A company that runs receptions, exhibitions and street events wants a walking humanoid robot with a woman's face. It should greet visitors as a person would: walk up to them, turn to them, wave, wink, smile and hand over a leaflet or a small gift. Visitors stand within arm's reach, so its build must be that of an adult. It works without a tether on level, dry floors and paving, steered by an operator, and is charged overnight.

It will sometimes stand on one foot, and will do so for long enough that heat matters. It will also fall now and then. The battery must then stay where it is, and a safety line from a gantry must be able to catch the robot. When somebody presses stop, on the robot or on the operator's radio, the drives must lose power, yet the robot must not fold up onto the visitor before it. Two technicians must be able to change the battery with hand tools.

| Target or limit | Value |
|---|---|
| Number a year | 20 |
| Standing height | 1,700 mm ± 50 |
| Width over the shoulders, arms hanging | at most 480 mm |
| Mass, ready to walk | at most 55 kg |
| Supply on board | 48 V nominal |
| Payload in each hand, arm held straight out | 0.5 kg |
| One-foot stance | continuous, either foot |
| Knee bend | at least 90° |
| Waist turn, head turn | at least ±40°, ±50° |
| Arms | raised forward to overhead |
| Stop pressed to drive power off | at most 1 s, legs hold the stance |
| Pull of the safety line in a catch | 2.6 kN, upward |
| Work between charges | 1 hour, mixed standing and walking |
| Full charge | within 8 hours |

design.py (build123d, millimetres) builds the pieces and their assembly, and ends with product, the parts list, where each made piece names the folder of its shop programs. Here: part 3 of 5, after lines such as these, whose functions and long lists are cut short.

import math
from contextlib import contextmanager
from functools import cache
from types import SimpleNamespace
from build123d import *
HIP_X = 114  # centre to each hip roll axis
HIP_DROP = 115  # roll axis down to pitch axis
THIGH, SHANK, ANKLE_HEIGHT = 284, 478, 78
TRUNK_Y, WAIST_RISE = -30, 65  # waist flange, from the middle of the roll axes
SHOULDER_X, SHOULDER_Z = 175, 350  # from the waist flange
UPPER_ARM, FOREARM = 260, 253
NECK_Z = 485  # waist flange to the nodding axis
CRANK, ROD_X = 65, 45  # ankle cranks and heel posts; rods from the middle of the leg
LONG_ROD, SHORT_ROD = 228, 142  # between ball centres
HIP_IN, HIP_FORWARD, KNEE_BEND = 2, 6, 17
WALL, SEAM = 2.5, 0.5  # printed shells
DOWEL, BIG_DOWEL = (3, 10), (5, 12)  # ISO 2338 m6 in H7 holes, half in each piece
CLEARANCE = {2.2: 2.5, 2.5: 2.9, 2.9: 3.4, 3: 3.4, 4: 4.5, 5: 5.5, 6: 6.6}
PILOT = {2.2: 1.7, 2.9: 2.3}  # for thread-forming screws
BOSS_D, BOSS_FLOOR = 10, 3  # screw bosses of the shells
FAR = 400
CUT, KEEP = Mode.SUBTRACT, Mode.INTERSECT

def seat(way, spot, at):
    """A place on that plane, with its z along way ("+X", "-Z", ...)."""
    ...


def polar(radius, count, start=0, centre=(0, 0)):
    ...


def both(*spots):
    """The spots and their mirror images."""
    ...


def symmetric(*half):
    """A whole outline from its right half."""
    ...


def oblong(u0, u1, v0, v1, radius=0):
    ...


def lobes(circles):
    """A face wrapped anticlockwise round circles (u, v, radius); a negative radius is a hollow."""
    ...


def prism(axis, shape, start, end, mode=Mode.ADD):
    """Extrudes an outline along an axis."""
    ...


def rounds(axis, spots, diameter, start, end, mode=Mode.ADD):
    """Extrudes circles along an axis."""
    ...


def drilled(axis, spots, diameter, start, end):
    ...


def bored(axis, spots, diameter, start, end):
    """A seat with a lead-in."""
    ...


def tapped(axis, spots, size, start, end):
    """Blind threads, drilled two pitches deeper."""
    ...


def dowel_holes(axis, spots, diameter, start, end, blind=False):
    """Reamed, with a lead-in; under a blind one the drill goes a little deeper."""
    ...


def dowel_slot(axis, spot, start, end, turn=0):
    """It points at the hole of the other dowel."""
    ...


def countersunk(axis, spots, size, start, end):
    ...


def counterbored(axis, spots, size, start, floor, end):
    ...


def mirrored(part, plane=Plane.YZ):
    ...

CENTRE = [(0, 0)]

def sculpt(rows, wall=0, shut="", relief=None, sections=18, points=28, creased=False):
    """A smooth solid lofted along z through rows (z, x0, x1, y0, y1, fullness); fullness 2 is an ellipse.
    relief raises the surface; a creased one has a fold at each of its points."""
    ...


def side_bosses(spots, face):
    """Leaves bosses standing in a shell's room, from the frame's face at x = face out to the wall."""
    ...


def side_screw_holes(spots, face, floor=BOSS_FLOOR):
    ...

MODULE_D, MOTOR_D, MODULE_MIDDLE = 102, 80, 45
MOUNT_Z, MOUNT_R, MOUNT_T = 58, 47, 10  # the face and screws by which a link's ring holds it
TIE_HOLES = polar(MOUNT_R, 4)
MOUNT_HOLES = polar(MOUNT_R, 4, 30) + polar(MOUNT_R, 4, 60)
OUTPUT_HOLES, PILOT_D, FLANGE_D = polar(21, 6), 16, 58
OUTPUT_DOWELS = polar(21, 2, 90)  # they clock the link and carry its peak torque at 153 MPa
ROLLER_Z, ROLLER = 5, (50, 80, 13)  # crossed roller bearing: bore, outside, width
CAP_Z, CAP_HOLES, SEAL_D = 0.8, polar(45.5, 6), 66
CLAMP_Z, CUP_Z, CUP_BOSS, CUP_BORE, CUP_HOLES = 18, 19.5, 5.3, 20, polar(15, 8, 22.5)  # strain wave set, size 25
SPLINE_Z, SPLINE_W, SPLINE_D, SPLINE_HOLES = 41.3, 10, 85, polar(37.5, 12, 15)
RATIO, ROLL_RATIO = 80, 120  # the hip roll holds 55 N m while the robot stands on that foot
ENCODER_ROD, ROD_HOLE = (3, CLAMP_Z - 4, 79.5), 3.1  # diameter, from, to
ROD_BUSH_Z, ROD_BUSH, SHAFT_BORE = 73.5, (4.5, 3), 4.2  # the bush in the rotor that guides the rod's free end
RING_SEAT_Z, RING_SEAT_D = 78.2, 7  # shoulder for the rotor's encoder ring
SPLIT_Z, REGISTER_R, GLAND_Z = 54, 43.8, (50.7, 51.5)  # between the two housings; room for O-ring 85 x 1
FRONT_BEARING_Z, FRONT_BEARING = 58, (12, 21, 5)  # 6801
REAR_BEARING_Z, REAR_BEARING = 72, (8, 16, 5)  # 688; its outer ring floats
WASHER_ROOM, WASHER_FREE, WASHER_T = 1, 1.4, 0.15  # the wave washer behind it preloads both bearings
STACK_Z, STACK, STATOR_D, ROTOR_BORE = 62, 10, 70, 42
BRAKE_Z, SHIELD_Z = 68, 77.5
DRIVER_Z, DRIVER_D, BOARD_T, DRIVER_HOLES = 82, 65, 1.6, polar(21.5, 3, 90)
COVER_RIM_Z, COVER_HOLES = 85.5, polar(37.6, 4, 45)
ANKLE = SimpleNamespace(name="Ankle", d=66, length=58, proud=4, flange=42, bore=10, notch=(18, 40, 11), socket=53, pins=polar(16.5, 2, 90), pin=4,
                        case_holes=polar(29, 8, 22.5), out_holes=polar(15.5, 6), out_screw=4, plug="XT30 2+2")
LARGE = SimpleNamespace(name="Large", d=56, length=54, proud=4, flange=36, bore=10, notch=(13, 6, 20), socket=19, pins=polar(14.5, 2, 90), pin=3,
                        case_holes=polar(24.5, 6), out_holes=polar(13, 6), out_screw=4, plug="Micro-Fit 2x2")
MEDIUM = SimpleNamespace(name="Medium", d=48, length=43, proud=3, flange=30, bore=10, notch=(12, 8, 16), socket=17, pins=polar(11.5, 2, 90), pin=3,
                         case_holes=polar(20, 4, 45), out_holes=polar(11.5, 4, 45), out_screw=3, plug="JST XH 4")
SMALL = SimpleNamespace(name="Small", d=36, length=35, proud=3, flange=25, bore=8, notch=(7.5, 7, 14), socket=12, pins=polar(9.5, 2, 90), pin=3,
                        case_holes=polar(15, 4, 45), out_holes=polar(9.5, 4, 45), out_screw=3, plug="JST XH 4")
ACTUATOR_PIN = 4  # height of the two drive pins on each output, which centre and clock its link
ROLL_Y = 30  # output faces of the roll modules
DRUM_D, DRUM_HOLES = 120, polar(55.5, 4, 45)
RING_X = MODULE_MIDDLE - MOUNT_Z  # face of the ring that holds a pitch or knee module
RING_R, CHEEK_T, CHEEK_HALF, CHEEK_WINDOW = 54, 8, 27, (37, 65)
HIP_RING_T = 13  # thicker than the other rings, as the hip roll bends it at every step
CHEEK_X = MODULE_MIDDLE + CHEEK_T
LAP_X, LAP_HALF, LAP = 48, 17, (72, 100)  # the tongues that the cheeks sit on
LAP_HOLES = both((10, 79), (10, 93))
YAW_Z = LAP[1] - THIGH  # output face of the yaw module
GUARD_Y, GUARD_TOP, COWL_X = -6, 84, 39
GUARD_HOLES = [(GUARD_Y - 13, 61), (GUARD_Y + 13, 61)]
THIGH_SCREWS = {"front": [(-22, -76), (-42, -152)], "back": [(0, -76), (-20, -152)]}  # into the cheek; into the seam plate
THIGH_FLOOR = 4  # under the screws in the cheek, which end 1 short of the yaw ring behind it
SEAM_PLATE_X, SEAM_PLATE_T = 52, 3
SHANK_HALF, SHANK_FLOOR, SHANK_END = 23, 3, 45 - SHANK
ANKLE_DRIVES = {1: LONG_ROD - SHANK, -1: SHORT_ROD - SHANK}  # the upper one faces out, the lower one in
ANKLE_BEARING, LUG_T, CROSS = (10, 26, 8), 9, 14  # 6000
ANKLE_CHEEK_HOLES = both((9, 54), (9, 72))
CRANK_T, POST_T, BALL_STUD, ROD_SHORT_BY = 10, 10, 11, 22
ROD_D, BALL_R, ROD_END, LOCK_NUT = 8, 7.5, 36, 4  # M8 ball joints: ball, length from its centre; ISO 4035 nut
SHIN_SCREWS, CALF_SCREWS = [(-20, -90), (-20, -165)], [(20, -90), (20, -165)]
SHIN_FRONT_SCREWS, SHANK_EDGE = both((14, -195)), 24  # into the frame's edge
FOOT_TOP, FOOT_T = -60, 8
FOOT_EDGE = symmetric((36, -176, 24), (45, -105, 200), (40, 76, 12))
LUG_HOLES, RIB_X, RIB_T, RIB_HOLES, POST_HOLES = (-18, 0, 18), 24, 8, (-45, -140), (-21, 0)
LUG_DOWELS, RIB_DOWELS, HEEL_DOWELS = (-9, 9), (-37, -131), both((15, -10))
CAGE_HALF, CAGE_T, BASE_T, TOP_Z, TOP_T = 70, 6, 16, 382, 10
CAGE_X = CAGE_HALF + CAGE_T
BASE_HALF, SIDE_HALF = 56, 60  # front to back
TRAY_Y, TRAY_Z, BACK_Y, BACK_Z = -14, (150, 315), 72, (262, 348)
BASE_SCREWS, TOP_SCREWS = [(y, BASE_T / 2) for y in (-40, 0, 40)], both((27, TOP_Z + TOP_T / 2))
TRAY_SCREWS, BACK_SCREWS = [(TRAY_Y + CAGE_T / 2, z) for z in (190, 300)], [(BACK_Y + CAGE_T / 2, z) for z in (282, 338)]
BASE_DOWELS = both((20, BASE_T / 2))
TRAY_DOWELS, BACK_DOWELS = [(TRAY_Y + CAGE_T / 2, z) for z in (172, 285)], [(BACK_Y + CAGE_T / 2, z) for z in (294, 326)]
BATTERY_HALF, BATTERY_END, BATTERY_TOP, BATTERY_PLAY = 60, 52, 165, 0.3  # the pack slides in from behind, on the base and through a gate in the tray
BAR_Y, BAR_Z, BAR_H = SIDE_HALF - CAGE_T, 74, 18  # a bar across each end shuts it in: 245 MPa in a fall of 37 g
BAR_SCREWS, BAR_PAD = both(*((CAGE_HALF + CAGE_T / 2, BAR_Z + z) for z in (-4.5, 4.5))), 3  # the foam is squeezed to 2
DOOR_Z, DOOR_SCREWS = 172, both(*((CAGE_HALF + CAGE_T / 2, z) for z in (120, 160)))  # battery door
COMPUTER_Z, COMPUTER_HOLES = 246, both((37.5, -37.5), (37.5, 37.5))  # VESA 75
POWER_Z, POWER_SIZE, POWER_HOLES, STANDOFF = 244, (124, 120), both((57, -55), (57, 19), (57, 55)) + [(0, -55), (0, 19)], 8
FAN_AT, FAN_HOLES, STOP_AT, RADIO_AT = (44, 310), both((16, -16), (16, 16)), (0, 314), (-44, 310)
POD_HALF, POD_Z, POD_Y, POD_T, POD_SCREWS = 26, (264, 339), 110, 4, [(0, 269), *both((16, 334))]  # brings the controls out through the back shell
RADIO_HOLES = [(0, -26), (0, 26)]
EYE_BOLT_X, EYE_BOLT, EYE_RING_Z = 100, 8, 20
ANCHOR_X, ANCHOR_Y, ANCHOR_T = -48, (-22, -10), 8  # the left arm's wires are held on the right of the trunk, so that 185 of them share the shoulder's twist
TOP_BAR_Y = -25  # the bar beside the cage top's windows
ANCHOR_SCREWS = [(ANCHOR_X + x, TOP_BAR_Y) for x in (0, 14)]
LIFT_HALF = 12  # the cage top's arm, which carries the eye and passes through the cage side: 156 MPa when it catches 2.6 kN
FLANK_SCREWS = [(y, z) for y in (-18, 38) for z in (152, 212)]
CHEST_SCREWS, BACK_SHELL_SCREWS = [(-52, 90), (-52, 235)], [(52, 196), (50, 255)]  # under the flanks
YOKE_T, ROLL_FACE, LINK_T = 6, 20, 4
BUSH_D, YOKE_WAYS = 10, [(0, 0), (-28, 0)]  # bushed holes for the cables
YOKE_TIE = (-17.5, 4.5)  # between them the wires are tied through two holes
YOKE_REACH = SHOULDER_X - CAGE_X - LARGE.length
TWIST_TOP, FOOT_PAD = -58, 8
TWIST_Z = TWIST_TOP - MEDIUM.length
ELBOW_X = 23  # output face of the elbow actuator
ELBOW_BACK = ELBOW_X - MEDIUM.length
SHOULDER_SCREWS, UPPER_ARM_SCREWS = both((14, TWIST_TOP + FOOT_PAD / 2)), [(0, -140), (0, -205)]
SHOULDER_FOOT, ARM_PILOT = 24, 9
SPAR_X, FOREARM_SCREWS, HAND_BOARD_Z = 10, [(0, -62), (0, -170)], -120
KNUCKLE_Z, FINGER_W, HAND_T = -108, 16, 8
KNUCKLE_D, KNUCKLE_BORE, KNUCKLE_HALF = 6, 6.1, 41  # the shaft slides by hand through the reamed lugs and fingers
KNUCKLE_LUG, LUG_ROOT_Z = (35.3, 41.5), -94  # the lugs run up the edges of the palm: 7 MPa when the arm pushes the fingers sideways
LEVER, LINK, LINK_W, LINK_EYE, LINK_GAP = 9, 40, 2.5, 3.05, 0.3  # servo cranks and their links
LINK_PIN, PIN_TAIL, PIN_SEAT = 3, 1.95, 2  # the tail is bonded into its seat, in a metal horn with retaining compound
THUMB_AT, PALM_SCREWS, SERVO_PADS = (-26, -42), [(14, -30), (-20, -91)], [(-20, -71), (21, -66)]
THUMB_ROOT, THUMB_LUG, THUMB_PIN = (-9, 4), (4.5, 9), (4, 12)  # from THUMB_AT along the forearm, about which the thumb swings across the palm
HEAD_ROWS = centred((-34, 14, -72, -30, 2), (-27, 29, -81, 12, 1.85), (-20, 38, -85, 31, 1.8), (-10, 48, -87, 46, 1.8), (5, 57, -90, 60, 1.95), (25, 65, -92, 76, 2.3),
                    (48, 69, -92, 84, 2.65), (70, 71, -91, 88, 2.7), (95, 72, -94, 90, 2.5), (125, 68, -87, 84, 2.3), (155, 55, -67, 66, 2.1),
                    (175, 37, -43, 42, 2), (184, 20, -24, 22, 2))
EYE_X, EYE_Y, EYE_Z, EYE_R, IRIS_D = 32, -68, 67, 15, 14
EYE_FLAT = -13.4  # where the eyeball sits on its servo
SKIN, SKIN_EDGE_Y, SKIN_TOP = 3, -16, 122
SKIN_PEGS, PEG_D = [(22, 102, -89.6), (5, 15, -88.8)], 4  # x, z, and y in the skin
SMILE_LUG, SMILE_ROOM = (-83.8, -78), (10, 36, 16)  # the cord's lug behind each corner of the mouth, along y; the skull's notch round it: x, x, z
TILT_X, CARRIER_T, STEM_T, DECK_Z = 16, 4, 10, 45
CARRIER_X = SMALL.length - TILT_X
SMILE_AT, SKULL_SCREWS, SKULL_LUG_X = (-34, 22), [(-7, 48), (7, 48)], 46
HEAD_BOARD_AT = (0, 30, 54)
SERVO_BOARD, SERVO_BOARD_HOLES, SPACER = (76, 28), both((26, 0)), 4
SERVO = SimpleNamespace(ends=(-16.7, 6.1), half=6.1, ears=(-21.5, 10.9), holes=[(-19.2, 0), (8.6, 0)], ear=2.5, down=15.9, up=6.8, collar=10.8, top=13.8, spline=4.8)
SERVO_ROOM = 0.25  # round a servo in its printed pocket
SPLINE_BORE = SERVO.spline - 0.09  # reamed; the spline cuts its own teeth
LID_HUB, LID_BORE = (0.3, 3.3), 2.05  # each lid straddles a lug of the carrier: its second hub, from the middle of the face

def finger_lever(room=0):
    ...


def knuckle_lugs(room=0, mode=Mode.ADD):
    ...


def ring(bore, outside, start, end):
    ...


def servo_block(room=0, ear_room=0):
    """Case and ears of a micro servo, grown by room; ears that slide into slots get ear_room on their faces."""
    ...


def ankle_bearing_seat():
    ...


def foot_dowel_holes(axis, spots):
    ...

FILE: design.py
def make_ankle_lug():
    with BuildPart() as lug:
        prism("Z", lobes([(0, 0, 18), (-27, FOOT_TOP, 0), (27, FOOT_TOP, 0)]), 0, LUG_T)
        ankle_bearing_seat()
        tapped("Y", [(x, LUG_T / 2) for x in LUG_HOLES], 4, FOOT_TOP, FOOT_TOP + 10)
        foot_dowel_holes("Y", [(x, LUG_T / 2) for x in LUG_DOWELS])
    return lug.part


def make_ankle_cross():
    half, arm = CROSS / 2, SHANK_HALF + LUG_T - ANKLE_BEARING[2]
    with BuildPart() as cross:
        prism("Z", symmetric((half, -arm), (half, -half, 6), (arm, -half), (arm, half), (half, half, 6), (half, arm)), -half, half)
        for axis in "XY":
            for side in (1, -1):
                tapped(axis, CENTRE, 8, side * arm, side * (arm - 14))
                drilled(axis, CENTRE, ANKLE_BEARING[0], side * arm, side * (arm - 3.5))
    return cross.part


def make_ankle_crank():
    with BuildPart() as crank:
        prism("Z", lobes([(0, 0, 22), (34, -23, -14), (CRANK, 0, 8.5), (34, 23, -14)]), 0, CRANK_T)
        countersunk("Z", ANKLE.out_holes, 4, CRANK_T, 0)
        dowel_holes("Z", ANKLE.pins, ANKLE.pin, 0, CRANK_T)
        drilled("Z", [(CRANK, 0)], ROD_D, 0, CRANK_T)
    return crank.part


def make_long_rod():
    return ring(0, ROD_D, 0, LONG_ROD - 2 * ROD_SHORT_BY)


def make_short_rod():
    return ring(0, ROD_D, 0, SHORT_ROD - 2 * ROD_SHORT_BY)


def make_heel_bracket():
    """Both posts on one base, so that the rods do not prise its screws; the balls' axis is x."""
    inner, outer = POST_X - POST_T / 2, POST_X + POST_T / 2
    with BuildPart() as bracket:
        prism("X", [(-29, FOOT_TOP), (9, FOOT_TOP), (9, 9, 8), (-9, 9, 8), (-9, FOOT_TOP + 16, 9), (-29, FOOT_TOP + 16, 5)], -outer, outer)
        prism("Y", oblong(-inner, inner, FOOT_TOP + POST_T, FAR), -FAR, FAR, CUT)
        drilled("X", CENTRE, ROD_D, -outer, outer)
        tapped("Z", both(*((POST_X, y) for y in POST_HOLES)), 5, FOOT_TOP, FOOT_TOP + 10)
        foot_dowel_holes("Z", HEEL_DOWELS)
    return bracket.part


def make_foot_rib():
    heel = -SHANK_HALF - LUG_T
    with BuildPart() as rib:
        prism("Z", [(heel, FOOT_TOP), (heel, -12, 3), (-100, -24, 80), (-150, -46, 30), (-166, FOOT_TOP + 3), (-166, FOOT_TOP)], 0, RIB_T)
        prism("Z", lobes([(-62, -41, 11), (-96, -43, 9), (-122, -48, 4.5)]), 0, RIB_T, CUT)
        tapped("Y", [(y, RIB_T / 2) for y in RIB_HOLES], 4, FOOT_TOP, FOOT_TOP + 10)
        foot_dowel_holes("Y", [(RIB_DOWELS[0], RIB_T / 2)])
        dowel_slot("Y", (RIB_DOWELS[1], RIB_T / 2), FOOT_TOP, FOOT_TOP + DOWEL[1] / 2 + 0.5)
    return rib.part


POST_X = ROD_X - BALL_STUD - POST_T / 2
FOOT_SCREWS, FOOT_DOWELS = ([*((x, way * (SHANK_HALF + LUG_T / 2)) for x in lug for way in (1, -1)), *both(*((RIB_X, y) for y in rib))]
                            for lug, rib in ((LUG_HOLES, RIB_HOLES), (LUG_DOWELS, RIB_DOWELS)))
FOOT_DOWELS += [(x, CRANK + y) for x, y in HEEL_DOWELS]
HEEL_SCREWS = both(*((POST_X, CRANK + y) for y in POST_HOLES))


def make_foot_plate():
    with BuildPart() as plate:
        prism("Z", FOOT_EDGE, FOOT_TOP - FOOT_T, FOOT_TOP)
        prism("Z", oblong(-15, 15, -160, -42, 9), FOOT_TOP - 4, FOOT_TOP, CUT)
        countersunk("Z", FOOT_SCREWS, 4, FOOT_TOP - FOOT_T, FOOT_TOP)
        countersunk("Z", HEEL_SCREWS, 5, FOOT_TOP - FOOT_T, FOOT_TOP)
        dowel_holes("Z", FOOT_DOWELS, DOWEL[0], FOOT_TOP, FOOT_TOP - DOWEL[1] / 2, blind=True)
    return plate.part


def make_sole():
    with BuildPart() as sole:
        prism("Z", FOOT_EDGE, 0, ANKLE_HEIGHT + FOOT_TOP - FOOT_T)
        for spots, diameter in ((FOOT_SCREWS, 10), (HEEL_SCREWS, 12)):  # every screw comes out through the sole
            drilled("Z", spots, diameter, 0, ANKLE_HEIGHT)
    return sole.part


# ================================================================ Cage
def edge_dowel_holes(spots):
    """In both edges of a plate between the cage's sides."""
    for side in (1, -1):
        dowel_holes("X", spots, DOWEL[0], side * CAGE_HALF, side * (CAGE_HALF - DOWEL[1] / 2), blind=True)


def make_cage_base():
    with BuildPart() as base:
        prism("Z", oblong(-CAGE_HALF, CAGE_HALF, -BASE_HALF, BASE_HALF, 6), 0, BASE_T)
        for side in (1, -1):
            prism("Z", oblong(side * 33, side * 54, -46, 46, 7), 4, BASE_T, CUT)
            tapped("X", BASE_SCREWS, 4, side * CAGE_HALF, side * (CAGE_HALF - 11.5))
        bored("Z", CENTRE, PILOT_D, 0, BASE_T)
        counterbored("Z", OUTPUT_HOLES, 5, BASE_T, MOUNT_T, 0)
        dowel_holes("Z", OUTPUT_DOWELS, BIG_DOWEL[0], 0, BIG_DOWEL[1] / 2 + 1, blind=True)
        edge_dowel_holes(BASE_DOWELS)
    return base.part

def make_cage_side():
    top = TOP_Z + TOP_T
    with BuildPart() as side:
        prism("Z", [(-BASE_HALF, 0, 5), (BASE_HALF, 0, 5), (SIDE_HALF, 60), (SIDE_HALF, 246, 20), (BACK_Y + CAGE_T + 3, BACK_Z[0], 5), (BACK_Y + CAGE_T + 3, 350, 5),
                    (34, top + 1, 5), (18, top + 9, 10), (-18, top + 9, 10), (-34, top + 1, 5), (-SIDE_HALF, 340, 20), (-SIDE_HALF, 60)], 0, CAGE_T)
        prism("Z", oblong(-LIFT_HALF - 10, LIFT_HALF + 10, TOP_Z - 0.2, top, 4.8), 0, CAGE_T, CUT)  # the lift bears on the roof of this mortise
        for window in ((-34, 34, 26, 136), (2, 44, 166, 200), (2, 40, 224, 300), (-44, -26, 166, 300)):
            prism("Z", oblong(*window, 8), 0, CAGE_T, CUT)
        drilled("Z", BASE_SCREWS + TOP_SCREWS, CLEARANCE[4], 0, CAGE_T)
        drilled("Z", TRAY_SCREWS + BACK_SCREWS + [(u, SHOULDER_Z + v) for u, v in LARGE.case_holes], CLEARANCE[3], 0, CAGE_T)
        prism("Z", oblong(-7, 7, SHOULDER_Z - 27, SHOULDER_Z + 27, 6), 0, CAGE_T, CUT)  # cables of the shoulder actuator
        drilled("Z", FLANK_SCREWS + CHEST_SCREWS + BACK_SHELL_SCREWS, 3, 0, CAGE_T)
        for (first, second), turn in ((BASE_DOWELS, 0), (TRAY_DOWELS, 90), (BACK_DOWELS, 90)):
            dowel_holes("Z", [first], DOWEL[0], CAGE_T, 0)
            dowel_slot("Z", second, CAGE_T, 0, turn)
        tapped("X", [(z, CAGE_T / 2) for x, z in DOOR_SCREWS if x > 0], 3, SIDE_HALF, SIDE_HALF - 8)
        for way in (1, -1):  # the battery's bars lie flush, clear of the cables
            prism("Z", oblong(way * BAR_Y, way * FAR, BAR_Z - BAR_H / 2 - 4.5, BAR_Z + BAR_H / 2 + 4.5, 4.5), 0, CAGE_T, CUT)
            tapped("X", [(z, CAGE_T / 2) for x, z in BAR_SCREWS if x > 0], 3, way * BAR_Y, way * (BAR_Y - 8))
    return side.part


def make_battery_bar():
    """It lies along x with its inner face on y = 0; two horns keep the pack from sliding sideways."""
    horn = BATTERY_HALF + BATTERY_PLAY
    with BuildPart() as bar:
        prism("Z", symmetric((horn, 0, 3.5), (horn, -11, 2), (horn + 5.5, -11, 2), (horn + 5.5, 0, 3.5), (CAGE_X, 0), (CAGE_X, CAGE_T)), -BAR_H / 2, BAR_H / 2)
        drilled("Y", [(x, z - BAR_Z) for x, z in BAR_SCREWS], CLEARANCE[3], 0, CAGE_T)
    return bar.part


def make_battery_pad():
    with BuildPart() as pad:
        prism("Z", oblong(5 - BATTERY_HALF, BATTERY_HALF - 5, 1 - BAR_H / 2, BAR_H / 2 - 1, 2), 0, BAR_PAD)
    return pad.part


def make_cage_top():
    """A tenon passes through each side; the left one runs on as the arm of the lifting eye."""
    edge = [(-CAGE_X, LIFT_HALF, 1), (-CAGE_HALF, LIFT_HALF, 4.5), (-CAGE_HALF, 32, 1), (CAGE_HALF, 32, 1), (CAGE_HALF, LIFT_HALF, 4.5), (EYE_BOLT_X + LIFT_HALF, LIFT_HALF, 11)]
    with BuildPart() as top:
        prism("Z", [*((x, -y, r) for x, y, r in edge), *edge[::-1]], 0, TOP_T)
        drilled("Z", [(EYE_BOLT_X, 0)], EYE_BOLT, 0, TOP_T)
        prism("Z", oblong(-7, 7, -20, 20, 4.5), 0, TOP_T, CUT)  # cables of the neck
        drilled("Z", SMALL.case_holes, CLEARANCE[3], 0, TOP_T)
        for side in (1, -1):
            drilled("Z", [(side * x, side * y) for x, y in ANCHOR_SCREWS], CLEARANCE[2.9], 0, TOP_T)
            prism("Z", oblong(side * 26, side * 52, -18, 18, 7), 0, TOP_T, CUT)
            tapped("X", [(y, TOP_T / 2) for y, _ in TOP_SCREWS], 4, side * CAGE_HALF, side * (CAGE_HALF - 12.5))
    return top.part


def make_cable_anchor():
    """Hangs under the cage top. An arm's wires turn round its end and are tied to both its edges, through the slot."""
    (outer, inner), back, low = ANCHOR_Y, ANCHOR_X - ANCHOR_T / 2, SHOULDER_Z - 7
    with BuildPart() as anchor:
        prism("X", [(outer, low, 2), (inner, low, 2), (inner, SHOULDER_Z + 8, 6), (TOP_BAR_Y + 6, TOP_Z - 10, 6), (TOP_BAR_Y + 6, TOP_Z), (TOP_BAR_Y - 6, TOP_Z),
                    (TOP_BAR_Y - 6, TOP_Z - 10, 6), (outer, SHOULDER_Z + 8, 6)], back, back + ANCHOR_T)
        prism("Z", lobes([(*spot, ANCHOR_T / 2 - 0.2) for spot in ANCHOR_SCREWS]), TOP_Z - 8, TOP_Z)
        prism("Y", oblong(ANCHOR_X - 1.6, ANCHOR_X + 1.6, SHOULDER_Z + 3, SHOULDER_Z + 6), -FAR, FAR, CUT)
        drilled("Z", ANCHOR_SCREWS, PILOT[2.9], TOP_Z - 8, TOP_Z)
    return anchor.part


def make_tray():
    with BuildPart() as tray:
        prism("Z", oblong(-CAGE_HALF, CAGE_HALF, *TRAY_Z), 0, CAGE_T)
        prism("Z", oblong(-BATTERY_HALF - BATTERY_PLAY, BATTERY_HALF + BATTERY_PLAY, 0, BATTERY_TOP + BATTERY_PLAY, 7), 0, CAGE_T, CUT)
        edge_dowel_holes([(z, CAGE_T / 2) for _, z in TRAY_DOWELS])
        for z0, z1 in ((200, 252), (274, 303)):
            prism("Z", oblong(-26, 26, z0, z1, 8), 0, CAGE_T, CUT)
        drilled("Z", [(x, COMPUTER_Z + z) for x, z in COMPUTER_HOLES], CLEARANCE[4], 0, CAGE_T)
        drilled("Z", [(x, POWER_Z + z) for x, z in POWER_HOLES], 3, 0, CAGE_T)
        for side in (1, -1):
            tapped("X", [(z, CAGE_T / 2) for _, z in TRAY_SCREWS], 3, side * CAGE_HALF, side * (CAGE_HALF - 7))
    return tray.part


def make_back_plate():
    with BuildPart() as plate:
        prism("Z", oblong(-CAGE_HALF, CAGE_HALF, *BACK_Z), 0, CAGE_T)
        drilled("Z", [FAN_AT], 36, 0, CAGE_T)
        prism("Z", oblong(-20, 20, 275, 326, 8), 0, CAGE_T, CUT)  # leads of the controls
        drilled("Z", POD_SCREWS, CLEARANCE[3], 0, CAGE_T)
        edge_dowel_holes([(z, CAGE_T / 2) for _, z in BACK_DOWELS])
        drilled("Z", [(FAN_AT[0] + x, FAN_AT[1] + z) for x, z in FAN_HOLES] + [(RADIO_AT[0] + x, RADIO_AT[1] + z) for x, z in RADIO_HOLES], 3, 0, CAGE_T)
        for side in (1, -1):
            tapped("X", [(z, CAGE_T / 2) for _, z in BACK_SCREWS], 3, side * CAGE_HALF, side * (CAGE_HALF - 7))
    return plate.part


def flat_board(size, holes):
    with BuildPart() as board:
        prism("Z", oblong(-size[0] / 2, size[0] / 2, -size[1] / 2, size[1] / 2), 0, BOARD_T)
        drilled("Z", holes, 3.2, 0, BOARD_T)
    return board.part


def make_power_board():
    return flat_board(POWER_SIZE, POWER_HOLES)


def make_servo_board():
    return flat_board(SERVO_BOARD, SERVO_BOARD_HOLES)


# ================================================================ Arms, hands and head
def yoke(first, second, reach, face, ways):
    """Sits on one actuator's output at x = -reach and holds the next one's output at y = face."""
    half = first.flange / 2 + 1
    with BuildPart() as part:
        prism("X", [(-half, -half, half - 2), (face + YOKE_T, -half), (face + YOKE_T, half), (-half, half, half - 2)], -reach, YOKE_T - reach)
        prism("Y", lobes([(0, 0, second.flange / 2 + 1), (-22, 23, -12), (YOKE_T - reach, half, 0), (YOKE_T - reach, -half, 0), (-22, -23, -12)]), face, face + YOKE_T)
        countersunk("X", first.out_holes, first.out_screw, YOKE_T - reach, -reach)
        drilled("X", CENTRE, BUSH_D, -reach, YOKE_T - reach)
        countersunk("Y", second.out_holes, second.out_screw, face + YOKE_T, face)
        drilled("Y", ways, BUSH_D, face, face + YOKE_T)
        dowel_holes("X", first.pins, first.pin, -reach, YOKE_T - reach)
        dowel_holes("Y", second.pins, second.pin, face, face + YOKE_T)
    return part.part


def make_shoulder_yoke():
    x, z = YOKE_TIE
    with BuildPart() as part:
        add(yoke(LARGE, MEDIUM, YOKE_REACH, ROLL_FACE, YOKE_WAYS))
        drilled("Y", [(x, z), (x, -z)], CLEARANCE[3], ROLL_FACE, ROLL_FACE + YOKE_T)
    return part.part


def make_neck_yoke():
    return yoke(SMALL, SMALL, NECK_Z - TOP_Z - TOP_T - SMALL.length, TILT_X, CENTRE)


def make_shoulder_link():
    back = ROLL_FACE - MEDIUM.length
    top = TWIST_TOP + FOOT_PAD
    with BuildPart() as link:
        prism("Y", lobes([(0, 0, 24.5), (-SHOULDER_FOOT, top, 0), (SHOULDER_FOOT, top, 0)]), back - LINK_T, back)
        prism("Z", oblong(-SHOULDER_FOOT, SHOULDER_FOOT, back - LINK_T, 20), TWIST_TOP, top)
        prism("Y", oblong(-6, 6, -5, 20, 4.5), back - LINK_T, back, CUT)
        prism("Z", oblong(-20, 20, -7, 7, 4.5), TWIST_TOP, top, CUT)
        countersunk("Y", MEDIUM.case_holes, 3, back - LINK_T, back)
        drilled("Z", MEDIUM.case_holes, CLEARANCE[3], TWIST_TOP, top)
        for side in (1, -1):
            tapped("X", SHOULDER_SCREWS, 3, side * SHOULDER_FOOT, side * (SHOULDER_FOOT - 5.8))
    return link.part


def make_elbow_link():
    outside, under = ELBOW_BACK - YOKE_T, TWIST_Z - FOOT_PAD
    with BuildPart() as link:
        prism("X", lobes([(0, -UPPER_ARM, 24.5), (33, 36 - UPPER_ARM, -20), (13, TWIST_Z, 0), (-13, TWIST_Z, 0), (-33, 36 - UPPER_ARM, -20)]), outside, ELBOW_BACK)
        prism("X", oblong(-13, 13, under, TWIST_Z), ELBOW_BACK, 16)
        prism("X", oblong(-7, 7, -FAR, -UPPER_ARM - 10, 4.5), outside, ELBOW_BACK, CUT)
        countersunk("X", [(u, v - UPPER_ARM) for u, v in MEDIUM.case_holes], 3, outside, ELBOW_BACK)
        drilled("X", UPPER_ARM_SCREWS, CLEARANCE[3], outside, ELBOW_BACK)
        drilled("Z", MEDIUM.out_holes, CLEARANCE[3], under, TWIST_Z)
        dowel_holes("Z", [(v, u) for u, v in MEDIUM.pins], MEDIUM.pin, TWIST_Z, under)
        drilled("Z", CENTRE, BUSH_D, under, TWIST_Z)
    return link.part


def make_forearm_spar():
    pad = SMALL.length - FOREARM
    with BuildPart() as spar:
        prism("X", lobes([(0, 0, 18), (-11, -48, 0), (11, -48, 0)]), ELBOW_X, ELBOW_X + YOKE_T)
        prism("X", oblong(-11, 11, -48, -36), SPAR_X, ELBOW_X)
        prism("X", symmetric((7.5, pad), (7.5, -80), (11, -48), (11, -36)), SPAR_X, SPAR_X + YOKE_T)
        prism("X", oblong(-14, 14, pad, pad + FOOT_PAD), -14, SPAR_X + YOKE_T)
        prism("Z", oblong(-20, 6, -7, 7), pad, pad + FOOT_PAD, CUT)
        drilled("X", MEDIUM.out_holes, CLEARANCE[3], ELBOW_X, ELBOW_X + YOKE_T)
        dowel_holes("X", MEDIUM.pins, MEDIUM.pin, ELBOW_X, ELBOW_X + YOKE_T)
        drilled("X", CENTRE, 9, ELBOW_X, ELBOW_X + YOKE_T)
        drilled("X", FOREARM_SCREWS, CLEARANCE[3], SPAR_X, SPAR_X + YOKE_T)
        drilled("X", [(y, HAND_BOARD_Z + z) for z, y in SERVO_BOARD_HOLES], 3, SPAR_X, SPAR_X + YOKE_T)
        drilled("Z", SMALL.case_holes, CLEARANCE[3], pad, pad + FOOT_PAD)
    return spar.part


CRANK_FACE = SERVO.top + 0.3  # a crank's outer face, along its servo's axis
HAND_SERVOS = {"fingers": Plane((0, CRANK_FACE + 0.6, KNUCKLE_Z + LINK), (0, 0, -1), (0, -1, 0)),
               "thumb": Plane((0, THUMB_AT[0], THUMB_AT[1] + THUMB_ROOT[0] + 3 - CRANK_FACE), (0, -1, 0), (0, 0, 1))}


@cache
def make_left_hand_frame():
    half, floor, (y, z) = HAND_T / 2, -SERVO.half - SERVO_ROOM, THUMB_AT
    with BuildPart() as frame:
        rounds("Z", CENTRE, 32, -YOKE_T, 0)
        prism("X", symmetric((14, -1), (21.5, -22), (33, -44, 30), (37.8, -64, 40), (37.8, KNUCKLE_Z), (KNUCKLE_LUG[0], KNUCKLE_Z), (KNUCKLE_LUG[0], -98.5, 2),
                             (31, -98.5, 2), (29, -100.6)), -half, half)
        knuckle_lugs()
        prism("Y", Pos(0, KNUCKLE_Z) * finger_lever(SEAM), -18, 9, CUT)
        prism("Z", [(-half, -34.5), (-half, 34.5), (-9, 33), (-12.5, 15), (-12.5, -15), (-9, -33)], -84, z + THUMB_ROOT[0] - 1)  # bed of the servos
        rounds("Z", [(0, y)], HAND_T + 1, z + THUMB_LUG[0], z + THUMB_LUG[1])
        for plane in HAND_SERVOS.values():
            add(plane.location * servo_block(SERVO_ROOM, SERVO_ROOM), mode=CUT)
        ears = HAND_SERVOS["thumb"].origin.Z
        prism("X", oblong(-FAR, y, ears - SERVO_ROOM, ears + SERVO.ear + SERVO_ROOM), floor, half, CUT)  # the outer ear's slot runs out at the edge
        prism("X", oblong(-5, 9, KNUCKLE_Z, KNUCKLE_Z + LINK + 10), floor, half, CUT)
        prism("X", oblong(-FAR, y + 8, z + THUMB_ROOT[0] - 5, z + THUMB_LUG[0]), floor, half, CUT)
        drilled("Z", [(0, y)], THUMB_PIN[0], z, z + THUMB_LUG[1])
        prism("X", oblong(-FAR, y + 3, z + THUMB_LUG[1], 0), -half, half, CUT)
        drilled("Z", CENTRE, 9, 0, -YOKE_T)
        prism("X", oblong(-5, 5, -17, -YOKE_T), -half, half, CUT)  # servo leads
        counterbored("Z", SMALL.out_holes, 3, -FAR, -YOKE_T, 0)
        drilled("Z", SMALL.pins, SMALL.pin, 0, -ACTUATOR_PIN - 1)
        drilled("Y", [(0, KNUCKLE_Z)], KNUCKLE_BORE, -FAR, FAR)
        drilled("X", PALM_SCREWS, CLEARANCE[3], -half, half)
    return frame.part


def make_right_hand_frame():
    return mirrored(make_left_hand_frame(), Plane.XZ)


def make_servo_crank():
    with BuildPart() as crank:
        prism("Z", lobes([(0, 0, 4.5), (LEVER, 0, 3)]), CRANK_FACE - 3, CRANK_FACE)
        drilled("Z", CENTRE, SPLINE_BORE, 0, CRANK_FACE)
        drilled("Z", [(LEVER, 0)], PIN_SEAT, 0, CRANK_FACE)
    return crank.part


def make_servo_link():
    with BuildPart() as link:
        prism("Z", lobes([(0, 0, 2.8), (LINK, 0, 2.8)]), 0, LINK_W)
        drilled("Z", [(0, 0), (LINK, 0)], LINK_EYE, 0, LINK_W)
    return link.part


def make_eyeball():
    with BuildPart() as eye:
        Sphere(EYE_R, rotation=(0, 0, 90))
        prism("Z", oblong(-20, 20, -20, 20), EYE_FLAT, -20, CUT)
        drilled("Z", CENTRE, SPLINE_BORE, -EYE_R, EYE_FLAT + 5)
        drilled("Y", CENTRE, IRIS_D + 0.1, -EYE_R, -11)
    return eye.part


def make_iris():
    with BuildPart() as iris:
        Sphere(EYE_R, rotation=(0, 0, 90))
        rounds("Y", CENTRE, IRIS_D, -EYE_R - 1, -11, KEEP)
    return iris.part


def lid_band(low, high):
    """A band of the shell round the left eye, between two angles above the line of sight."""
    Sphere(EYE_R + 1.3, rotation=(0, 0, 90))
    Sphere(EYE_R + 0.3, rotation=(0, 0, 90), mode=CUT)
    prism("X", [(0, 0), *polar(40, 1, 180 - low), *polar(40, 1, 180 - high)], -EYE_R - 0.5, EYE_R - 1.5, KEEP)


LID_EDGE, LID_LEVER_AT = 27, 68  # degrees above the line of sight; from the rear
LID_LEVER_X, LID_LEVER_TIP = CARRIER_X + CARRIER_T + SERVO.ear - CRANK_FACE, polar(LEVER, 1, LID_LEVER_AT)[0]


@cache
def make_left_eyelid():
    tip, x = LID_LEVER_TIP, LID_LEVER_X - EYE_X
    bridge, hub = polar(5.6, 1, 125)[0], [end - EYE_X for end in LID_HUB]
    with BuildPart() as lid:
        lid_band(LID_EDGE, 82)
        rounds("X", CENTRE, 12, x + 3, -EYE_R)
        prism("X", lobes([(0, 0, 4), (*tip, 3)]), x, x + 3)
        for ends in (hub, (x, x + 3)):
            prism("X", lobes([(0, 0, 3), (*bridge, 2)]), *ends)
        rounds("X", [bridge], 3.6, hub[1], x)
        Sphere(EYE_R + 0.4, rotation=(0, 0, 90), mode=CUT)
        drilled("X", [tip], PIN_SEAT, x, x + 3)
        drilled("X", CENTRE, LID_BORE, hub[0], 0)
    return lid.part


def make_right_eyelid():
    return mirrored(make_left_eyelid())


def make_eyelash():
    with BuildPart() as lash:
        lid_band(LID_EDGE - 9, LID_EDGE)
        prism("Z", oblong(1.6 - EYE_R, EYE_R - 1.6, -20, 20), -20, 20, KEEP)
    return lash.part


def face_servos(side):
    """Where the servos of one side lie; each goes through the carrier from behind its ears."""
    x = side * (CARRIER_X + CARRIER_T + SERVO.ear)
    return {"eye": Plane((side * EYE_X, EYE_Y, DECK_Z - SERVO.ear), (side, 0, 0), (0, 0, 1)),
            "eyelid": Plane((x, EYE_Y + LINK, EYE_Z), (0, -1, 0), (-side, 0, 0)),
            "smile": Plane((x, *SMILE_AT), (0, 0, 1), (-side, 0, 0))}


def make_face_carrier():
    top, outer, stem = DECK_Z + CARRIER_T, CARRIER_X + CARRIER_T, CARRIER_X + STEM_T
    with BuildPart() as carrier:
        prism("Z", symmetric((34, -77), (44, -71), (44, 36, 6)), DECK_Z, top)
        prism("Z", oblong(-14, 14, -52, 12, 5), DECK_Z, top, CUT)
        prism("Y", [(-42, DECK_Z), (-42, DECK_Z - 6), (-stem, DECK_Z - 16), (-CARRIER_X, DECK_Z - 16), (42, DECK_Z - 4), (42, DECK_Z)], 12.5, 16.5)  # rib under the deck
        prism("X", lobes([(EYE_Y, EYE_Z, 3.2), (EYE_Y - 4, DECK_Z, 0), (EYE_Y + 6, DECK_Z, 0)]), 0.2 - LID_LEVER_X, LID_LEVER_X - 0.2)
        prism("Y", oblong(-LID_HUB[1] - 0.1, LID_HUB[1] + 0.1, EYE_Z - 5, FAR), EYE_Y - 10, EYE_Y + 10, CUT)
        prism("X", lobes([(0, 0, 19.5), (16, DECK_Z, 0), (-26, DECK_Z, 0)]), -stem, -CARRIER_X)
        for side in (1, -1):
            prism("X", [(-44, -3, 3), (-24, -3, 3), (-24, DECK_Z), (-4, DECK_Z), (-4, 77, 3), (-44, 77, 3)], side * CARRIER_X, side * outer)
            prism("X", oblong(-13, 13, DECK_Z - 2, top + 4, 2), side * (SKULL_LUG_X - 9), side * SKULL_LUG_X)
            prism("Z", oblong(side * 25, side * 36.5, -3, 9, 3), DECK_Z, top, CUT)  # servo leads
            drilled("X", SKULL_SCREWS, PILOT[2.9], side * (SKULL_LUG_X - 8), side * SKULL_LUG_X)
            for plane in face_servos(side).values():
                add(plane.location * servo_block(SERVO_ROOM), mode=CUT)
                add([plane.location * Pos(x, y) * ring(0, PILOT[2.2], 0, SERVO.ear + CARRIER_T + 1) for x, y in SERVO.holes], mode=CUT)
        posts = [(HEAD_BOARD_AT[0] + x, HEAD_BOARD_AT[1] + y) for x, y in SERVO_BOARD_HOLES]
        rounds("Z", posts, 6.5, top, HEAD_BOARD_AT[2])
        drilled("Z", posts, PILOT[2.9], DECK_Z, HEAD_BOARD_AT[2])
        drilled("X", [(EYE_Y, EYE_Z)], 2.1, -LID_LEVER_X, LID_LEVER_X)
        drilled("X", SMALL.case_holes, CLEARANCE[3], -stem, -CARRIER_X)
        prism("X", oblong(-6.5, 6.5, -16, 16, 3), -stem, -CARRIER_X, CUT)
    return carrier.part


def skull_half(way):
    screws = [(y, z) for y, z in SKULL_SCREWS if y * way > 0]
    with BuildPart() as room:
        add(sculpt(HEAD_ROWS, SKIN + WALL, "top bottom", sections=26))
        for side in (1, -1):
            side_bosses(screws, side * SKULL_LUG_X)
    with BuildPart() as skull:
        add(sculpt(HEAD_ROWS, SKIN + 0.05, "top bottom", sections=26))
        add(room.part, mode=CUT)
        prism("X", [(way * 0.15, -4), (way * 30, -4, 10), (way * 60, 8), (way * FAR, 8), (way * FAR, FAR), (way * 0.15, FAR)], -FAR, FAR, KEEP)
        prism("Y", oblong(-51, 51, 24, 88, 10), -FAR, -40, CUT)  # window for the eyes
        for side in (1, -1):
            prism("Y", oblong(side * SMILE_ROOM[0], side * SMILE_ROOM[1], -20, SMILE_ROOM[2], 5), -FAR, -55, CUT)
        for x, z, y in SKIN_PEGS:
            drilled("Y", both((x, z)), PEG_D, y, y + 8)
        for side in (1, -1):
            side_screw_holes(screws, side * SKULL_LUG_X)
    return skull.part


def make_skull_front():
    return skull_half(-1)


def make_skull_back():
    return skull_half(1)


# ================================================================ Assembly
PLACES, BODIES, SCREWS = {}, {"pelvis": []}, {}
JOINS, JOINTS, LOOPS, COUPLES, DRIVES, TOOLS, CORDS = [], [], [], [], [], [], []
ORDER = [[]]
UNITS, FRAMES = {}, {}  # what the harnesses plug into, and the links that they run along
SIDES = {"left": 1, "right": -1}
SCREW_NAMES = {"ISO4762": "Cap screw", "ISO7380": "Button screw", "ISO10642": "Countersunk screw", "TAPPING": "Tapping screw", "LOW": "Low head screw"}
MODULE_RATINGS = {RATIO: dict(rated=45, peak=126, speed=260, brake=True),  # 0.75 and 2.1 N m, 3500 rpm, through the reducer at 75%
                  ROLL_RATIO: dict(rated=67, peak=126, speed=175, brake=True)}  # its driver is set to 13.5 A, so that dowels and links see the same peak
REDUCER_PARTS = {RATIO: ("Circular spline", "Flexspline", "Wave generator"), ROLL_RATIO: ("Hip circular spline", "Hip flexspline", "Hip wave generator")}
RATINGS = {"Ankle": dict(rated=24, peak=72, speed=450, brake=True), "Servo": dict(rated=0.06, peak=0.18, speed=600), "Hand servo": dict(rated=0.25, peak=0.74, speed=600),
           "Large": dict(rated=12, peak=36, speed=450), "Medium": dict(rated=8, peak=24, speed=300), "Small": dict(rated=1.2, peak=3, speed=300)}


def point(frame, *local):
    return [round(v, 3) for v in (frame * Pos(*local)).position]


def direction(frame, way):
    if isinstance(way, str):
        way = [(way[1] == axis) * (1 if way[0] == "+" else -1) for axis in "XYZ"]
    return [round(v, 6) for v in ((frame * Pos(*way)).position - frame.position).normalized()]


def sideways(side):
    return "+X" if side > 0 else "-X"


def copy(piece, body, place):
    PLACES.setdefault(piece, []).append(place)
    name = f"{piece}-{len(PLACES[piece])}"
    BODIES.setdefault(body, []).append(name)
    return name


def fit(names, frame, way, travel=100):
    ORDER[-1].append({"put": names, "from": direction(frame, way), "travel": travel})


def led_in(frame, *moves):
    """Gives the last step a way of several moves, counted from its place outward."""
    ORDER[-1][-1] = {"put": ORDER[-1][-1]["put"], "path": [[round(v, 3) for v in (frame * Pos(*move)).position - frame.position] for move in moves]}


def put(piece, body, place, way="+Z", travel=100, **joins):
    """One copy, fitted along its own axis way, and its joins (glue=copy, press=copy)."""
    name = copy(piece, body, place)
    fit([name], place, way, travel)
    JOINS.extend([name, other, how] for how, other in joins.items())
    return name


@contextmanager
def group(name, frame, way, travel=120):
    """What is built aside and then fitted as one."""
    ORDER.append([])
    yield
    steps = ORDER.pop()
    ORDER[-1].append({"group": name, "steps": steps})
    fit(["@" + name], frame, way, travel)


def screws(kind, size, length, body, frame, way, spots, at, sunk_by=0):
    """Screws whose heads look along way. Those in metal are set with medium threadlocker."""
    label = f"{'' if kind == 'TAPPING' else 'M'}{size}x{length}"
    piece = f"{SCREW_NAMES[kind]} {label}"
    SCREWS[piece] = (kind, size, length, label)
    fit([copy(piece, body, frame * seat(way, spot, at)) for spot in spots], frame, way, length + 5 + sunk_by)


def dowels(host, body, frame, way, spots, at, piece="Dowel", size=DOWEL):
    """Pressed into a face that looks along way, to half their length."""
    names = [copy(piece, body, frame * seat(way, spot, at) * Pos(0, 0, -size[1] / 2)) for spot in spots]
    fit(names, frame, way, size[1])
    JOINS.extend([name, host, "press"] for name in names)


def hinge(name, on, moves, frame, way, limits=None, now=0):
    """limits count from the straight pose; the robot stands at now."""
    JOINTS.append({"name": name, "type": "hinge", "on": on, "moves": moves, "at": point(frame, 0, 0, 0), "axis": direction(frame, way),
                   **({"range": [round(end - now, 1) for end in limits]} if limits else {})})


def bearing(kind, housing, shaft, place, way, travel=60):
    rings = [copy(f"{kind} bearing outer", housing, place), copy(f"{kind} bearing inner", shaft, place)]
    fit(rings, place, way, travel)
    return rings


def module(joint, case, output, m, case_moves=False, ring_t=MOUNT_T):
    """Builds a joint module at m and fits it, rear end first."""
    rotor, at = joint + " rotor", lambda z: m * Pos(0, 0, z)
    ratio = ROLL_RATIO if joint.endswith("roll") else RATIO
    spline, flexspline, generator = REDUCER_PARTS[ratio]
    with group(joint + " module", m, "-Z"):
        housing = put("Gear housing", case, m)
        roller = bearing("Output", case, output, at(ROLLER_Z), "-Z")
        hub = put("Output hub", output, m, "-Z", press=roller[1])
        cap = put("Bearing cap" if joint.endswith(("pitch", "knee")) else "Black bearing cap", case, m, "-Z")
        screws("ISO10642", 3, 10, case, m, "-Z", CAP_HOLES, CAP_Z)
        put("Output seal", case, m, "-Z", press=cap)  # the seal is drawn as fitted, without its oversize
        dowels(hub, output, m, "-Z", OUTPUT_DOWELS, 0, "Output dowel", BIG_DOWEL)
        put("Clamp disc", output, m)
        cup = put(flexspline, output, at(CUP_Z))
        screws("ISO4762", 5, 20, output, m, "+Z", CUP_HOLES, CUP_Z + CUP_BOSS)
        put(spline, case, at(SPLINE_Z))
        screws("ISO7380", 4, 20, case, m, "+Z", SPLINE_HOLES, SPLINE_Z + SPLINE_W)
        put("O ring", case, at(sum(GLAND_Z) / 2))
        with group(joint + " motor", m, "+Z"):
            motor = put("Motor housing", case, m)
            front = bearing("Front", case, rotor, at(FRONT_BEARING_Z), "+Z")
            stator = put("Stator", case, at(STACK_Z), glue=motor)
            with group(rotor + " set", m, "+Z"):
                shaft = put("Rotor shaft", rotor, m, press=front[1])
                magnets = put("Magnet ring", rotor, at(STACK_Z), glue=shaft)
                put("Rod bush", rotor, at(ROD_BUSH_Z), press=shaft)
            put("Key", rotor, m, "+Y", 20, press=shaft)  # a P9 keyway, drawn at its nominal width
            wave = put(generator, rotor, at(SPLINE_Z), "-Z")
            put("Circlip", rotor, at(SPLINE_Z), "-Z", snap=shaft)
            with group(joint + " brake", m, "+Z"):
                shield = put("End shield", case, m)
                put("Wave washer", case, at(REAR_BEARING_Z + REAR_BEARING[2] + WASHER_ROOM / 2), "-Z")
                rear = bearing("Rear", case, rotor, at(REAR_BEARING_Z), "-Z")
                brake = copy("Brake coil", case, m)
                fit([brake, copy("Brake disc", rotor, m)], m, "-Z")
            put("Encoder ring", rotor, at(RING_SEAT_Z), glue=shaft)
        screws("LOW", 4, 10, case, m, "+Z", TIE_HOLES, MOUNT_Z - 2.2)
        with group(joint + " encoder", m, "+Z"):
            rod = put("Encoder rod", output, m, glue=hub)
            sleeve = put("Magnet sleeve", output, at(ENCODER_ROD[2]), glue=rod)
            put("Encoder magnet", output, at(ENCODER_ROD[2]), glue=sleeve)
        board = put("Driver board", case, at(DRIVER_Z))
        screws("ISO7380", 2.5, 8, case, m, "+Z", DRIVER_HOLES, DRIVER_Z + BOARD_T)
        cover = put("Rear cover", case, m)
        screws("ISO4762", 2.5, 14, case, m, "+Z", COVER_HOLES, COVER_RIM_Z)
        if joint.endswith(("pitch", "knee")):
            unit(joint + " post", "Tie post", case, m, glue=cover)
    JOINS.extend([[front[0], motor, "glue"], [rear[1], shaft, "glue"], [brake, shield, "glue"]])  # retaining compound
    main = next(j for j in JOINTS if j["name"] == joint)
    JOINTS.append({"name": rotor, "type": "hinge", "on": case, "moves": rotor, "at": point(m, 0, 0, BRAKE_Z), "axis": main["axis"]})
    COUPLES.append({"follows": rotor, "drive": joint, "ratio": ratio if case_moves else -ratio, "between": [wave, cup], "unit": True})
    DRIVES.append({"joint": joint, "by": [stator, magnets], **MODULE_RATINGS[ratio]})
    UNITS[joint] = SimpleNamespace(place=m, board=board, stator=stator, brake=brake, cover=cover, housing=housing, motor=motor)
    screws("ISO4762", 4, 25, case, m, "+Z", MOUNT_HOLES, MOUNT_Z + ring_t)


def actuator(joint, size, case, output, place, way="-Z"):
    names = [copy(f"{size.name} actuator case", case, place), copy(f"{size.name} actuator output", output, place)]
    fit(names, place, way, 70)
    DRIVES.append({"joint": joint, "by": names, **RATINGS[size.name]})
    UNITS[joint] = SimpleNamespace(place=place, size=size, copy=names[0])


def servo(joint, case, output, place, kind="Servo"):
    names = [copy(kind + " case", case, place), copy(kind + " output", output, place)]
    fit(names, place, "-Z", 40)
    DRIVES.append({"joint": joint, "by": names, **RATINGS[kind]})
    UNITS[joint] = SimpleNamespace(place=place, copy=names[0])
    return names


def unit(name, piece, body, place, way="+Z", **more):
    UNITS[name] = SimpleNamespace(place=place, copy=put(piece, body, place, way, **more))
    return UNITS[name].copy


def tie_mount(name, host, body, place):
    unit(name + " mount", "Tie mount", body, place, travel=10, glue=UNITS[host].copy)


def bushed(body, piece, place, way, *mouths):
    """A link's bracket, with a bush in each hole that a cable passes."""
    with group(body + " bracket", place, way, 100):
        bracket = unit(body, piece, body, place)
        for mouth in mouths:
            put("Cable bush", body, place * mouth, travel=10, press=bracket)


def cheek_place(frame, side, up):
    """A cheek's place on that side of an axis, with its lap upward or downward."""
    return frame * Plane((side * MODULE_MIDDLE, 0, 0), (0, side * up, 0), (side, 0, 0)).location


def lap_screws(body, place):
    screws("ISO10642", 5, 12, body, place, "+Z", LAP_HOLES, CHEEK_T)


def close_fork(joint, fork, case, frame, side, up):
    """Screws a fork to a module's output and supports its other side."""
    screws("ISO7380", 5, 16, fork, cheek_place(frame, side, up), "+Z", OUTPUT_HOLES, CHEEK_T)
    place = cheek_place(frame, -side, up)
    with group(joint + " support", place, "+Z", 40):
        plate = unit(joint + " cheek", "Bearing cheek", fork, place)
        outer, _ = bearing("Support", fork, case, place, "-Z")
    JOINS.append([outer, plate, "glue"])
    lap_screws(fork, place)


def leg_frames(pelvis, side):
    roll = pelvis * Pos(side * HIP_X, 0, 0) * Rot(0, side * HIP_IN, 0)
    hip = roll * Pos(0, 0, -HIP_DROP)
    thigh = hip * Rot(-HIP_FORWARD, 0, 0)
    fork = thigh * Pos(0, 0, -THIGH)
    shank = fork * Rot(KNEE_BEND, 0, 0)
    cross = shank * Pos(0, 0, -SHANK) * Rot(HIP_FORWARD - KNEE_BEND, 0, 0)
    return SimpleNamespace(roll=roll, hip=hip, thigh=thigh, fork=fork, shank=shank, cross=cross, foot=cross * Rot(0, -side * HIP_IN, 0))


PELVIS = Pos(0, 0, ANKLE_HEIGHT - leg_frames(Location(), 1).foot.position.Z)
TRUNK = PELVIS * Pos(0, TRUNK_Y, WAIST_RISE)
HEAD = TRUNK * Pos(0, 0, NECK_Z)


def ankle_pivot(plate, body, cross, place):
    outer, _ = bearing("Ankle", body, cross, place * Pos(0, 0, LUG_T - ANKLE_BEARING[2]), "+Z", 20)
    JOINS.append([outer, plate, "press"])
    put("Ankle pin", cross, place * Pos(0, 0, LUG_T), travel=25)

def heel_rod(name, f, side, which):
    """Crank and rod of the outer (which = 1) or inner ankle drive."""
    label, x, z = f"{name} {'outer' if which > 0 else 'inner'}", side * which, ANKLE_DRIVES[which]
    length, crank, rod, foot = z + SHANK, label + " crank", label + " rod", name + " foot"
    low = f.foot * Pos(x * ROD_X, CRANK, 0)
    to = (f.shank.inverse() * low).position - Vector(x * ROD_X, 0, z)
    span = math.hypot(to.Y, to.Z)
    angle = math.degrees(math.atan2(to.Z, to.Y) + math.acos((CRANK ** 2 + to.length ** 2 - length ** 2) / (2 * CRANK * span)))
    axis = f.shank * Pos(0, 0, z) * Rot(angle, 0, 0)
    high, place = axis * Pos(x * ROD_X, CRANK, 0), axis * seat(sideways(x), (0, 0), x * (ROD_X - BALL_STUD - CRANK_T))
    clock(label + " ankle drive", place * Rot(180, 0, 0))
    put("Ankle crank", crank, place)
    screws("ISO10642", 4, 16, crank, place, "+Z", ANKLE.out_holes, CRANK_T)
    along, lateral = (high.position - low.position).normalized(), Vector(direction(f.shank, "+X"))
    line = Plane(low.position, lateral - along * lateral.dot(along), along).location
    with group(rod, f.shank, sideways(x), 30):
        put("Long rod" if which > 0 else "Short rod", rod, line * Pos(0, 0, ROD_SHORT_BY))
        for end, stud, body in ((line, low, foot), (line * Pos(0, 0, length) * Rot(180, 0, 0), high, crank)):
            put("Lock nut", rod, end * Pos(0, 0, ROD_END), "-Z")
            fit([copy("Rod end", rod, end), copy("Ball stud", body, stud * seat(sideways(x), (0, 0), 0))], end, "-Z")
    hinge(label + " ankle drive", name + " shank", crank, axis, "+X")
    JOINTS.append({"name": rod, "type": "ball", "on": crank, "moves": rod, "at": point(high, 0, 0, 0), "axis": list(along)})
    LOOPS.append({"between": [rod, foot], "type": "ball", "at": point(low, 0, 0, 0), "axis": direction(low, "+X")})


def lower_leg(name, side, f):
    shank, cross, foot = (f"{name} {link}" for link in ("shank", "ankle cross", "foot"))
    unit(shank, "Shank frame", shank, f.shank * Rot(0, 0, 90 - 90 * side))
    module(name + " knee", shank, name + " knee fork", f.shank * seat(sideways(-side), (0, 0), side * MODULE_MIDDLE), case_moves=True)
    for which, z in ANKLE_DRIVES.items():
        x = side * which
        place = f.shank * seat(sideways(-x), (0, z), x * (SHANK_HALF - SHANK_FLOOR + ANKLE.proud))
        actuator(f"{name} {'outer' if which > 0 else 'inner'} ankle drive", ANKLE, shank, f"{name} {'outer' if which > 0 else 'inner'} crank", place, "+Z")
        screws("ISO10642", 3, 10, shank, place, "-Z", ANKLE.case_holes, ANKLE.proud - SHANK_FLOOR)
    # Both actuators work both axes: each bears half the pitch torque and 0.72 of the roll torque. With the robot on one foot, its weight 80 ahead of
    # the ankle and 20 aside, that is their rated 24 N m, and 39 N m at the toe. Each is listed for one axis, with what the pair gives there alone
    for drive, joint, other, lever in zip(DRIVES[-2:], ("pitch", "roll"), ("roll", "pitch"), (1, ROD_X / CRANK)):
        drive.update({"joint": f"{name} ankle {joint}", "with": f"{name} ankle {other}", "rated": int(2 * lever * drive["rated"]), "peak": int(2 * lever * drive["peak"])})
    with group(foot, f.foot, "-Z"):
        plate = put("Foot plate", foot, f.foot)
        dowels(plate, foot, f.foot, "+Z", FOOT_DOWELS, FOOT_TOP)
        with group(cross, f.foot, "+Z"):
            put("Ankle cross", cross, f.cross)
            for turn in (0, 180):
                place = f.foot * Rot(0, 0, turn) * seat("-Y", (0, 0), -SHANK_HALF)
                ankle_pivot(put("Ankle lug", foot, place), foot, cross, place)
        for x in (1, -1):
            put("Foot rib", foot, f.foot * seat("+X", (0, 0), x * RIB_X - RIB_T / 2), "+Y")
        screws("ISO10642", 4, 16, foot, f.foot, "-Z", FOOT_SCREWS, FOOT_TOP - FOOT_T)
        put("Heel bracket", foot, f.foot * Pos(0, CRANK, 0))
        screws("ISO10642", 5, 16, foot, f.foot, "-Z", HEEL_SCREWS, FOOT_TOP - FOOT_T)
        put("Sole", foot, f.foot * Pos(0, 0, -ANKLE_HEIGHT), "-Z", glue=plate)
    for turn in (0, 180):
        place = f.shank * Pos(0, 0, -SHANK) * Rot(0, 0, turn) * seat("+X", (0, 0), SHANK_HALF)
        plate = put("Ankle cheek", shank, place)
        screws("ISO10642", 4, 20, shank, place, "+Z", ANKLE_CHEEK_HOLES, LUG_T)
        ankle_pivot(plate, shank, cross, place)
    for which in (1, -1):
        heel_rod(name, f, side, which)


def turn_output(joint, output, angle):
    """Turns what a module's output carries to the angle at which its link stands."""
    m = UNITS[joint].place
    for name in BODIES[output]:
        piece, _, number = name.rpartition("-")
        place = PLACES[piece][int(number) - 1]
        local = (m.inverse() * place).position
        if local.length < 40 and (piece in ("Output hub", "Output dowel", "Clamp disc", "Flexspline", "Hip flexspline") or piece == "Cap screw M5x20" and local.Z > CUP_Z):
            PLACES[piece][int(number) - 1] = m * Rot(0, 0, angle) * m.inverse() * place


def leg(name, side):
    f = FRAMES[name + " leg"] = leg_frames(PELVIS, side)
    hip, thigh, fork, shank = (f"{name} {link}" for link in ("hip", "thigh", "knee fork", "shank"))
    out = sideways(side)
    hinge(name + " hip roll", "pelvis", hip, f.roll * Pos(0, ROLL_Y, 0), (0, -side, 0), (-30, 30), -HIP_IN)
    hinge(name + " hip pitch", hip, thigh, f.hip, "-X", (-45, 50), HIP_FORWARD)  # a little further, the thigh shell meets the hip guard
    hinge(name + " hip yaw", thigh, fork, f.thigh * Pos(0, 0, YAW_Z), (0, 0, side), (-30, 30))
    hinge(name + " knee", fork, shank, f.fork, "+X", (0, 110), KNEE_BEND)
    hinge(name + " ankle pitch", shank, name + " ankle cross", f.cross, "+X", (-30, 45), HIP_FORWARD - KNEE_BEND)
    hinge(name + " ankle roll", name + " ankle cross", name + " foot", f.cross, (0, -side, 0), (-20, 20), HIP_IN)
    m = PELVIS * seat("+Y", (side * HIP_X, 0), ROLL_Y)
    module(name + " hip roll", "pelvis", hip, m)
    unit(name + " drum", "Hip drum", "pelvis", m * Rot(0, 0, 90 - 90 * side), "-Z")
    screws("TAPPING", 2.9, 19, "pelvis", m, "+Z", DRUM_HOLES, MOUNT_Z + MOUNT_T)
    unit(name + " collar", "Plug collar", "pelvis", m, glue=UNITS[name + " hip roll"].cover)
    with group(name + " leg", PELVIS, "-Y", 200):
        unit(hip, f"{name.title()} hip bracket", hip, f.hip)
        module(name + " hip pitch", hip, thigh, f.hip * seat(sideways(-side), (0, 0), side * MODULE_MIDDLE), ring_t=HIP_RING_T)
        unit(name + " cowl", f"{name.title()} hip cowl", hip, f.hip, out)
        screws("TAPPING", 2.9, 19, hip, f.hip, sideways(-side), GUARD_HOLES, side * (RING_X - HIP_RING_T))
        guard = unit(name + " guard", "Hip guard", hip, f.hip * Pos(0, GUARD_Y, 0) * Rot(0, 0, 90 - 90 * side), "+X")
        screws("TAPPING", 2.9, 9.5, hip, f.hip, out, GUARD_HOLES, side * (COWL_X + BOSS_FLOOR))
        with group(thigh, f.thigh, out):
            unit(name + " yaw ring", "Yaw ring", thigh, f.thigh)
            module(name + " hip yaw", thigh, fork, f.thigh * Pos(0, 0, YAW_Z) * Rot(0, 0, 90 - 90 * side))
            put("Hip cheek", thigh, cheek_place(f.thigh, side, -1))
            lap_screws(thigh, cheek_place(f.thigh, side, -1))
            unit(name + " bridge", "Knee bridge", fork, f.fork, "-Z")
            screws("ISO4762", 5, 20, fork, f.fork, "-Z", OUTPUT_HOLES, LAP[1] - MOUNT_T)
            put("Knee cheek", fork, cheek_place(f.fork, side, 1))
            lap_screws(fork, cheek_place(f.fork, side, 1))
        close_fork(name + " hip pitch", thigh, hip, f.thigh, side, -1)
        place = f.thigh * Pos(-side * (MODULE_MIDDLE + CHEEK_T / 2), -4, -CHEEK_WINDOW[1])
        unit(thigh + " mount", "Tie mount", thigh, place, sideways(-side), glue=UNITS[name + " hip pitch cheek"].copy)
        with group(shank, f.shank, sideways(-side)):
            lower_leg(name, side, f)
        close_fork(name + " knee", fork, shank, f.fork, side, 1)
    screws("ISO4762", 5, 20, hip, f.roll, "-Y", OUTPUT_HOLES, ROLL_Y - MOUNT_T)
    unit(name + " hip plug", "Hip plug", hip, f.hip * Pos(side * 17, GUARD_Y, GUARD_TOP), out, glue=guard)  # two halves with sleeved solder cups: the inner is glued, the outer tied down
    turn_output(name + " hip roll", hip, side * HIP_IN)
    turn_output(name + " hip pitch", thigh, side * HIP_FORWARD)
    turn_output(name + " knee", fork, side * KNEE_BEND)


def shell_screws(body, frame, side, spots, face, length=8, sunk_by=36, floor=BOSS_FLOOR):
    screws("ISO7380", 3, length, body, frame, sideways(side), spots, face + side * floor, sunk_by)


def leg_shells(name):
    f, thigh, shank = FRAMES[name + " leg"], name + " thigh", name + " shank"
    (front, z), (back, _) = THIGH_SCREWS["front"][1], THIGH_SCREWS["back"][1]
    with group(thigh + " front", f.thigh, "-Y", 150):
        put(f"{name.title()} thigh front", thigh, f.thigh)
        for x in (1, -1):
            put("Seam plate", thigh, f.thigh * seat(sideways(-x), ((front + back) / 2, z), x * SEAM_PLATE_X), "+X")
            shell_screws(thigh, f.thigh, x, [(front, z)], x * SEAM_PLATE_X, 6)
    put(f"{name.title()} thigh back", thigh, f.thigh, "+Y", 150)
    with group(name + " shin", f.shank, "-Y", 150):
        shin = put("Shin shell", shank, f.shank)
        for piece in ("Lower shin shell", "Knee pad"):
            put(piece, shank, f.shank, "-Y", glue=shin)
    screws("ISO7380", 3, 8, shank, f.shank, "-Y", SHIN_FRONT_SCREWS, -SHANK_EDGE - BOSS_FLOOR, 52)
    put("Calf shell", shank, f.shank, "+Y")
    for x in (1, -1):
        shell_screws(thigh, f.thigh, x, [spots[0] for spots in THIGH_SCREWS.values()], x * CHEEK_X, floor=THIGH_FLOOR)
        shell_screws(thigh, f.thigh, x, [(back, z)], x * SEAM_PLATE_X, 6)
        shell_screws(shank, f.shank, x, SHIN_SCREWS + CALF_SCREWS, x * SHANK_HALF)


def cage_side(name):
    t, side = "trunk", SIDES[name]
    with group(name + " cage side", TRUNK, sideways(side)):
        unit(name + " side", "Cage side", t, TRUNK * seat("+X", (0, 0), side * (CAGE_HALF + CAGE_T / 2) - CAGE_T / 2))
        place = TRUNK * seat(sideways(-side), (0, SHOULDER_Z), side * (CAGE_X + LARGE.length))
        actuator(name + " shoulder pitch", LARGE, t, name + " shoulder yoke", place)
        screws("ISO4762", 3, 12, t, place, "+Z", LARGE.case_holes, LARGE.length + CAGE_T)
    screws("ISO7380", 4, 16, t, TRUNK, sideways(side), BASE_SCREWS, side * CAGE_X)


def cross_plate(name, piece, place, spots):
    plate = unit(name, piece, "trunk", place)
    for side in (1, -1):
        dowels(plate, "trunk", TRUNK, sideways(side), spots, side * CAGE_HALF)


def battery_bar(name, frame):
    place = frame * Pos(0, BAR_Y, BAR_Z)
    with group(name + " battery bar", frame, "+Y", 60):
        bar = put("Battery bar", "trunk", place)
        put("Battery pad", "trunk", place * seat("-Y", (0, 0), 0), glue=bar)
    screws("ISO7380", 3, 12, "trunk", frame, "+Y", BAR_SCREWS, SIDE_HALF)
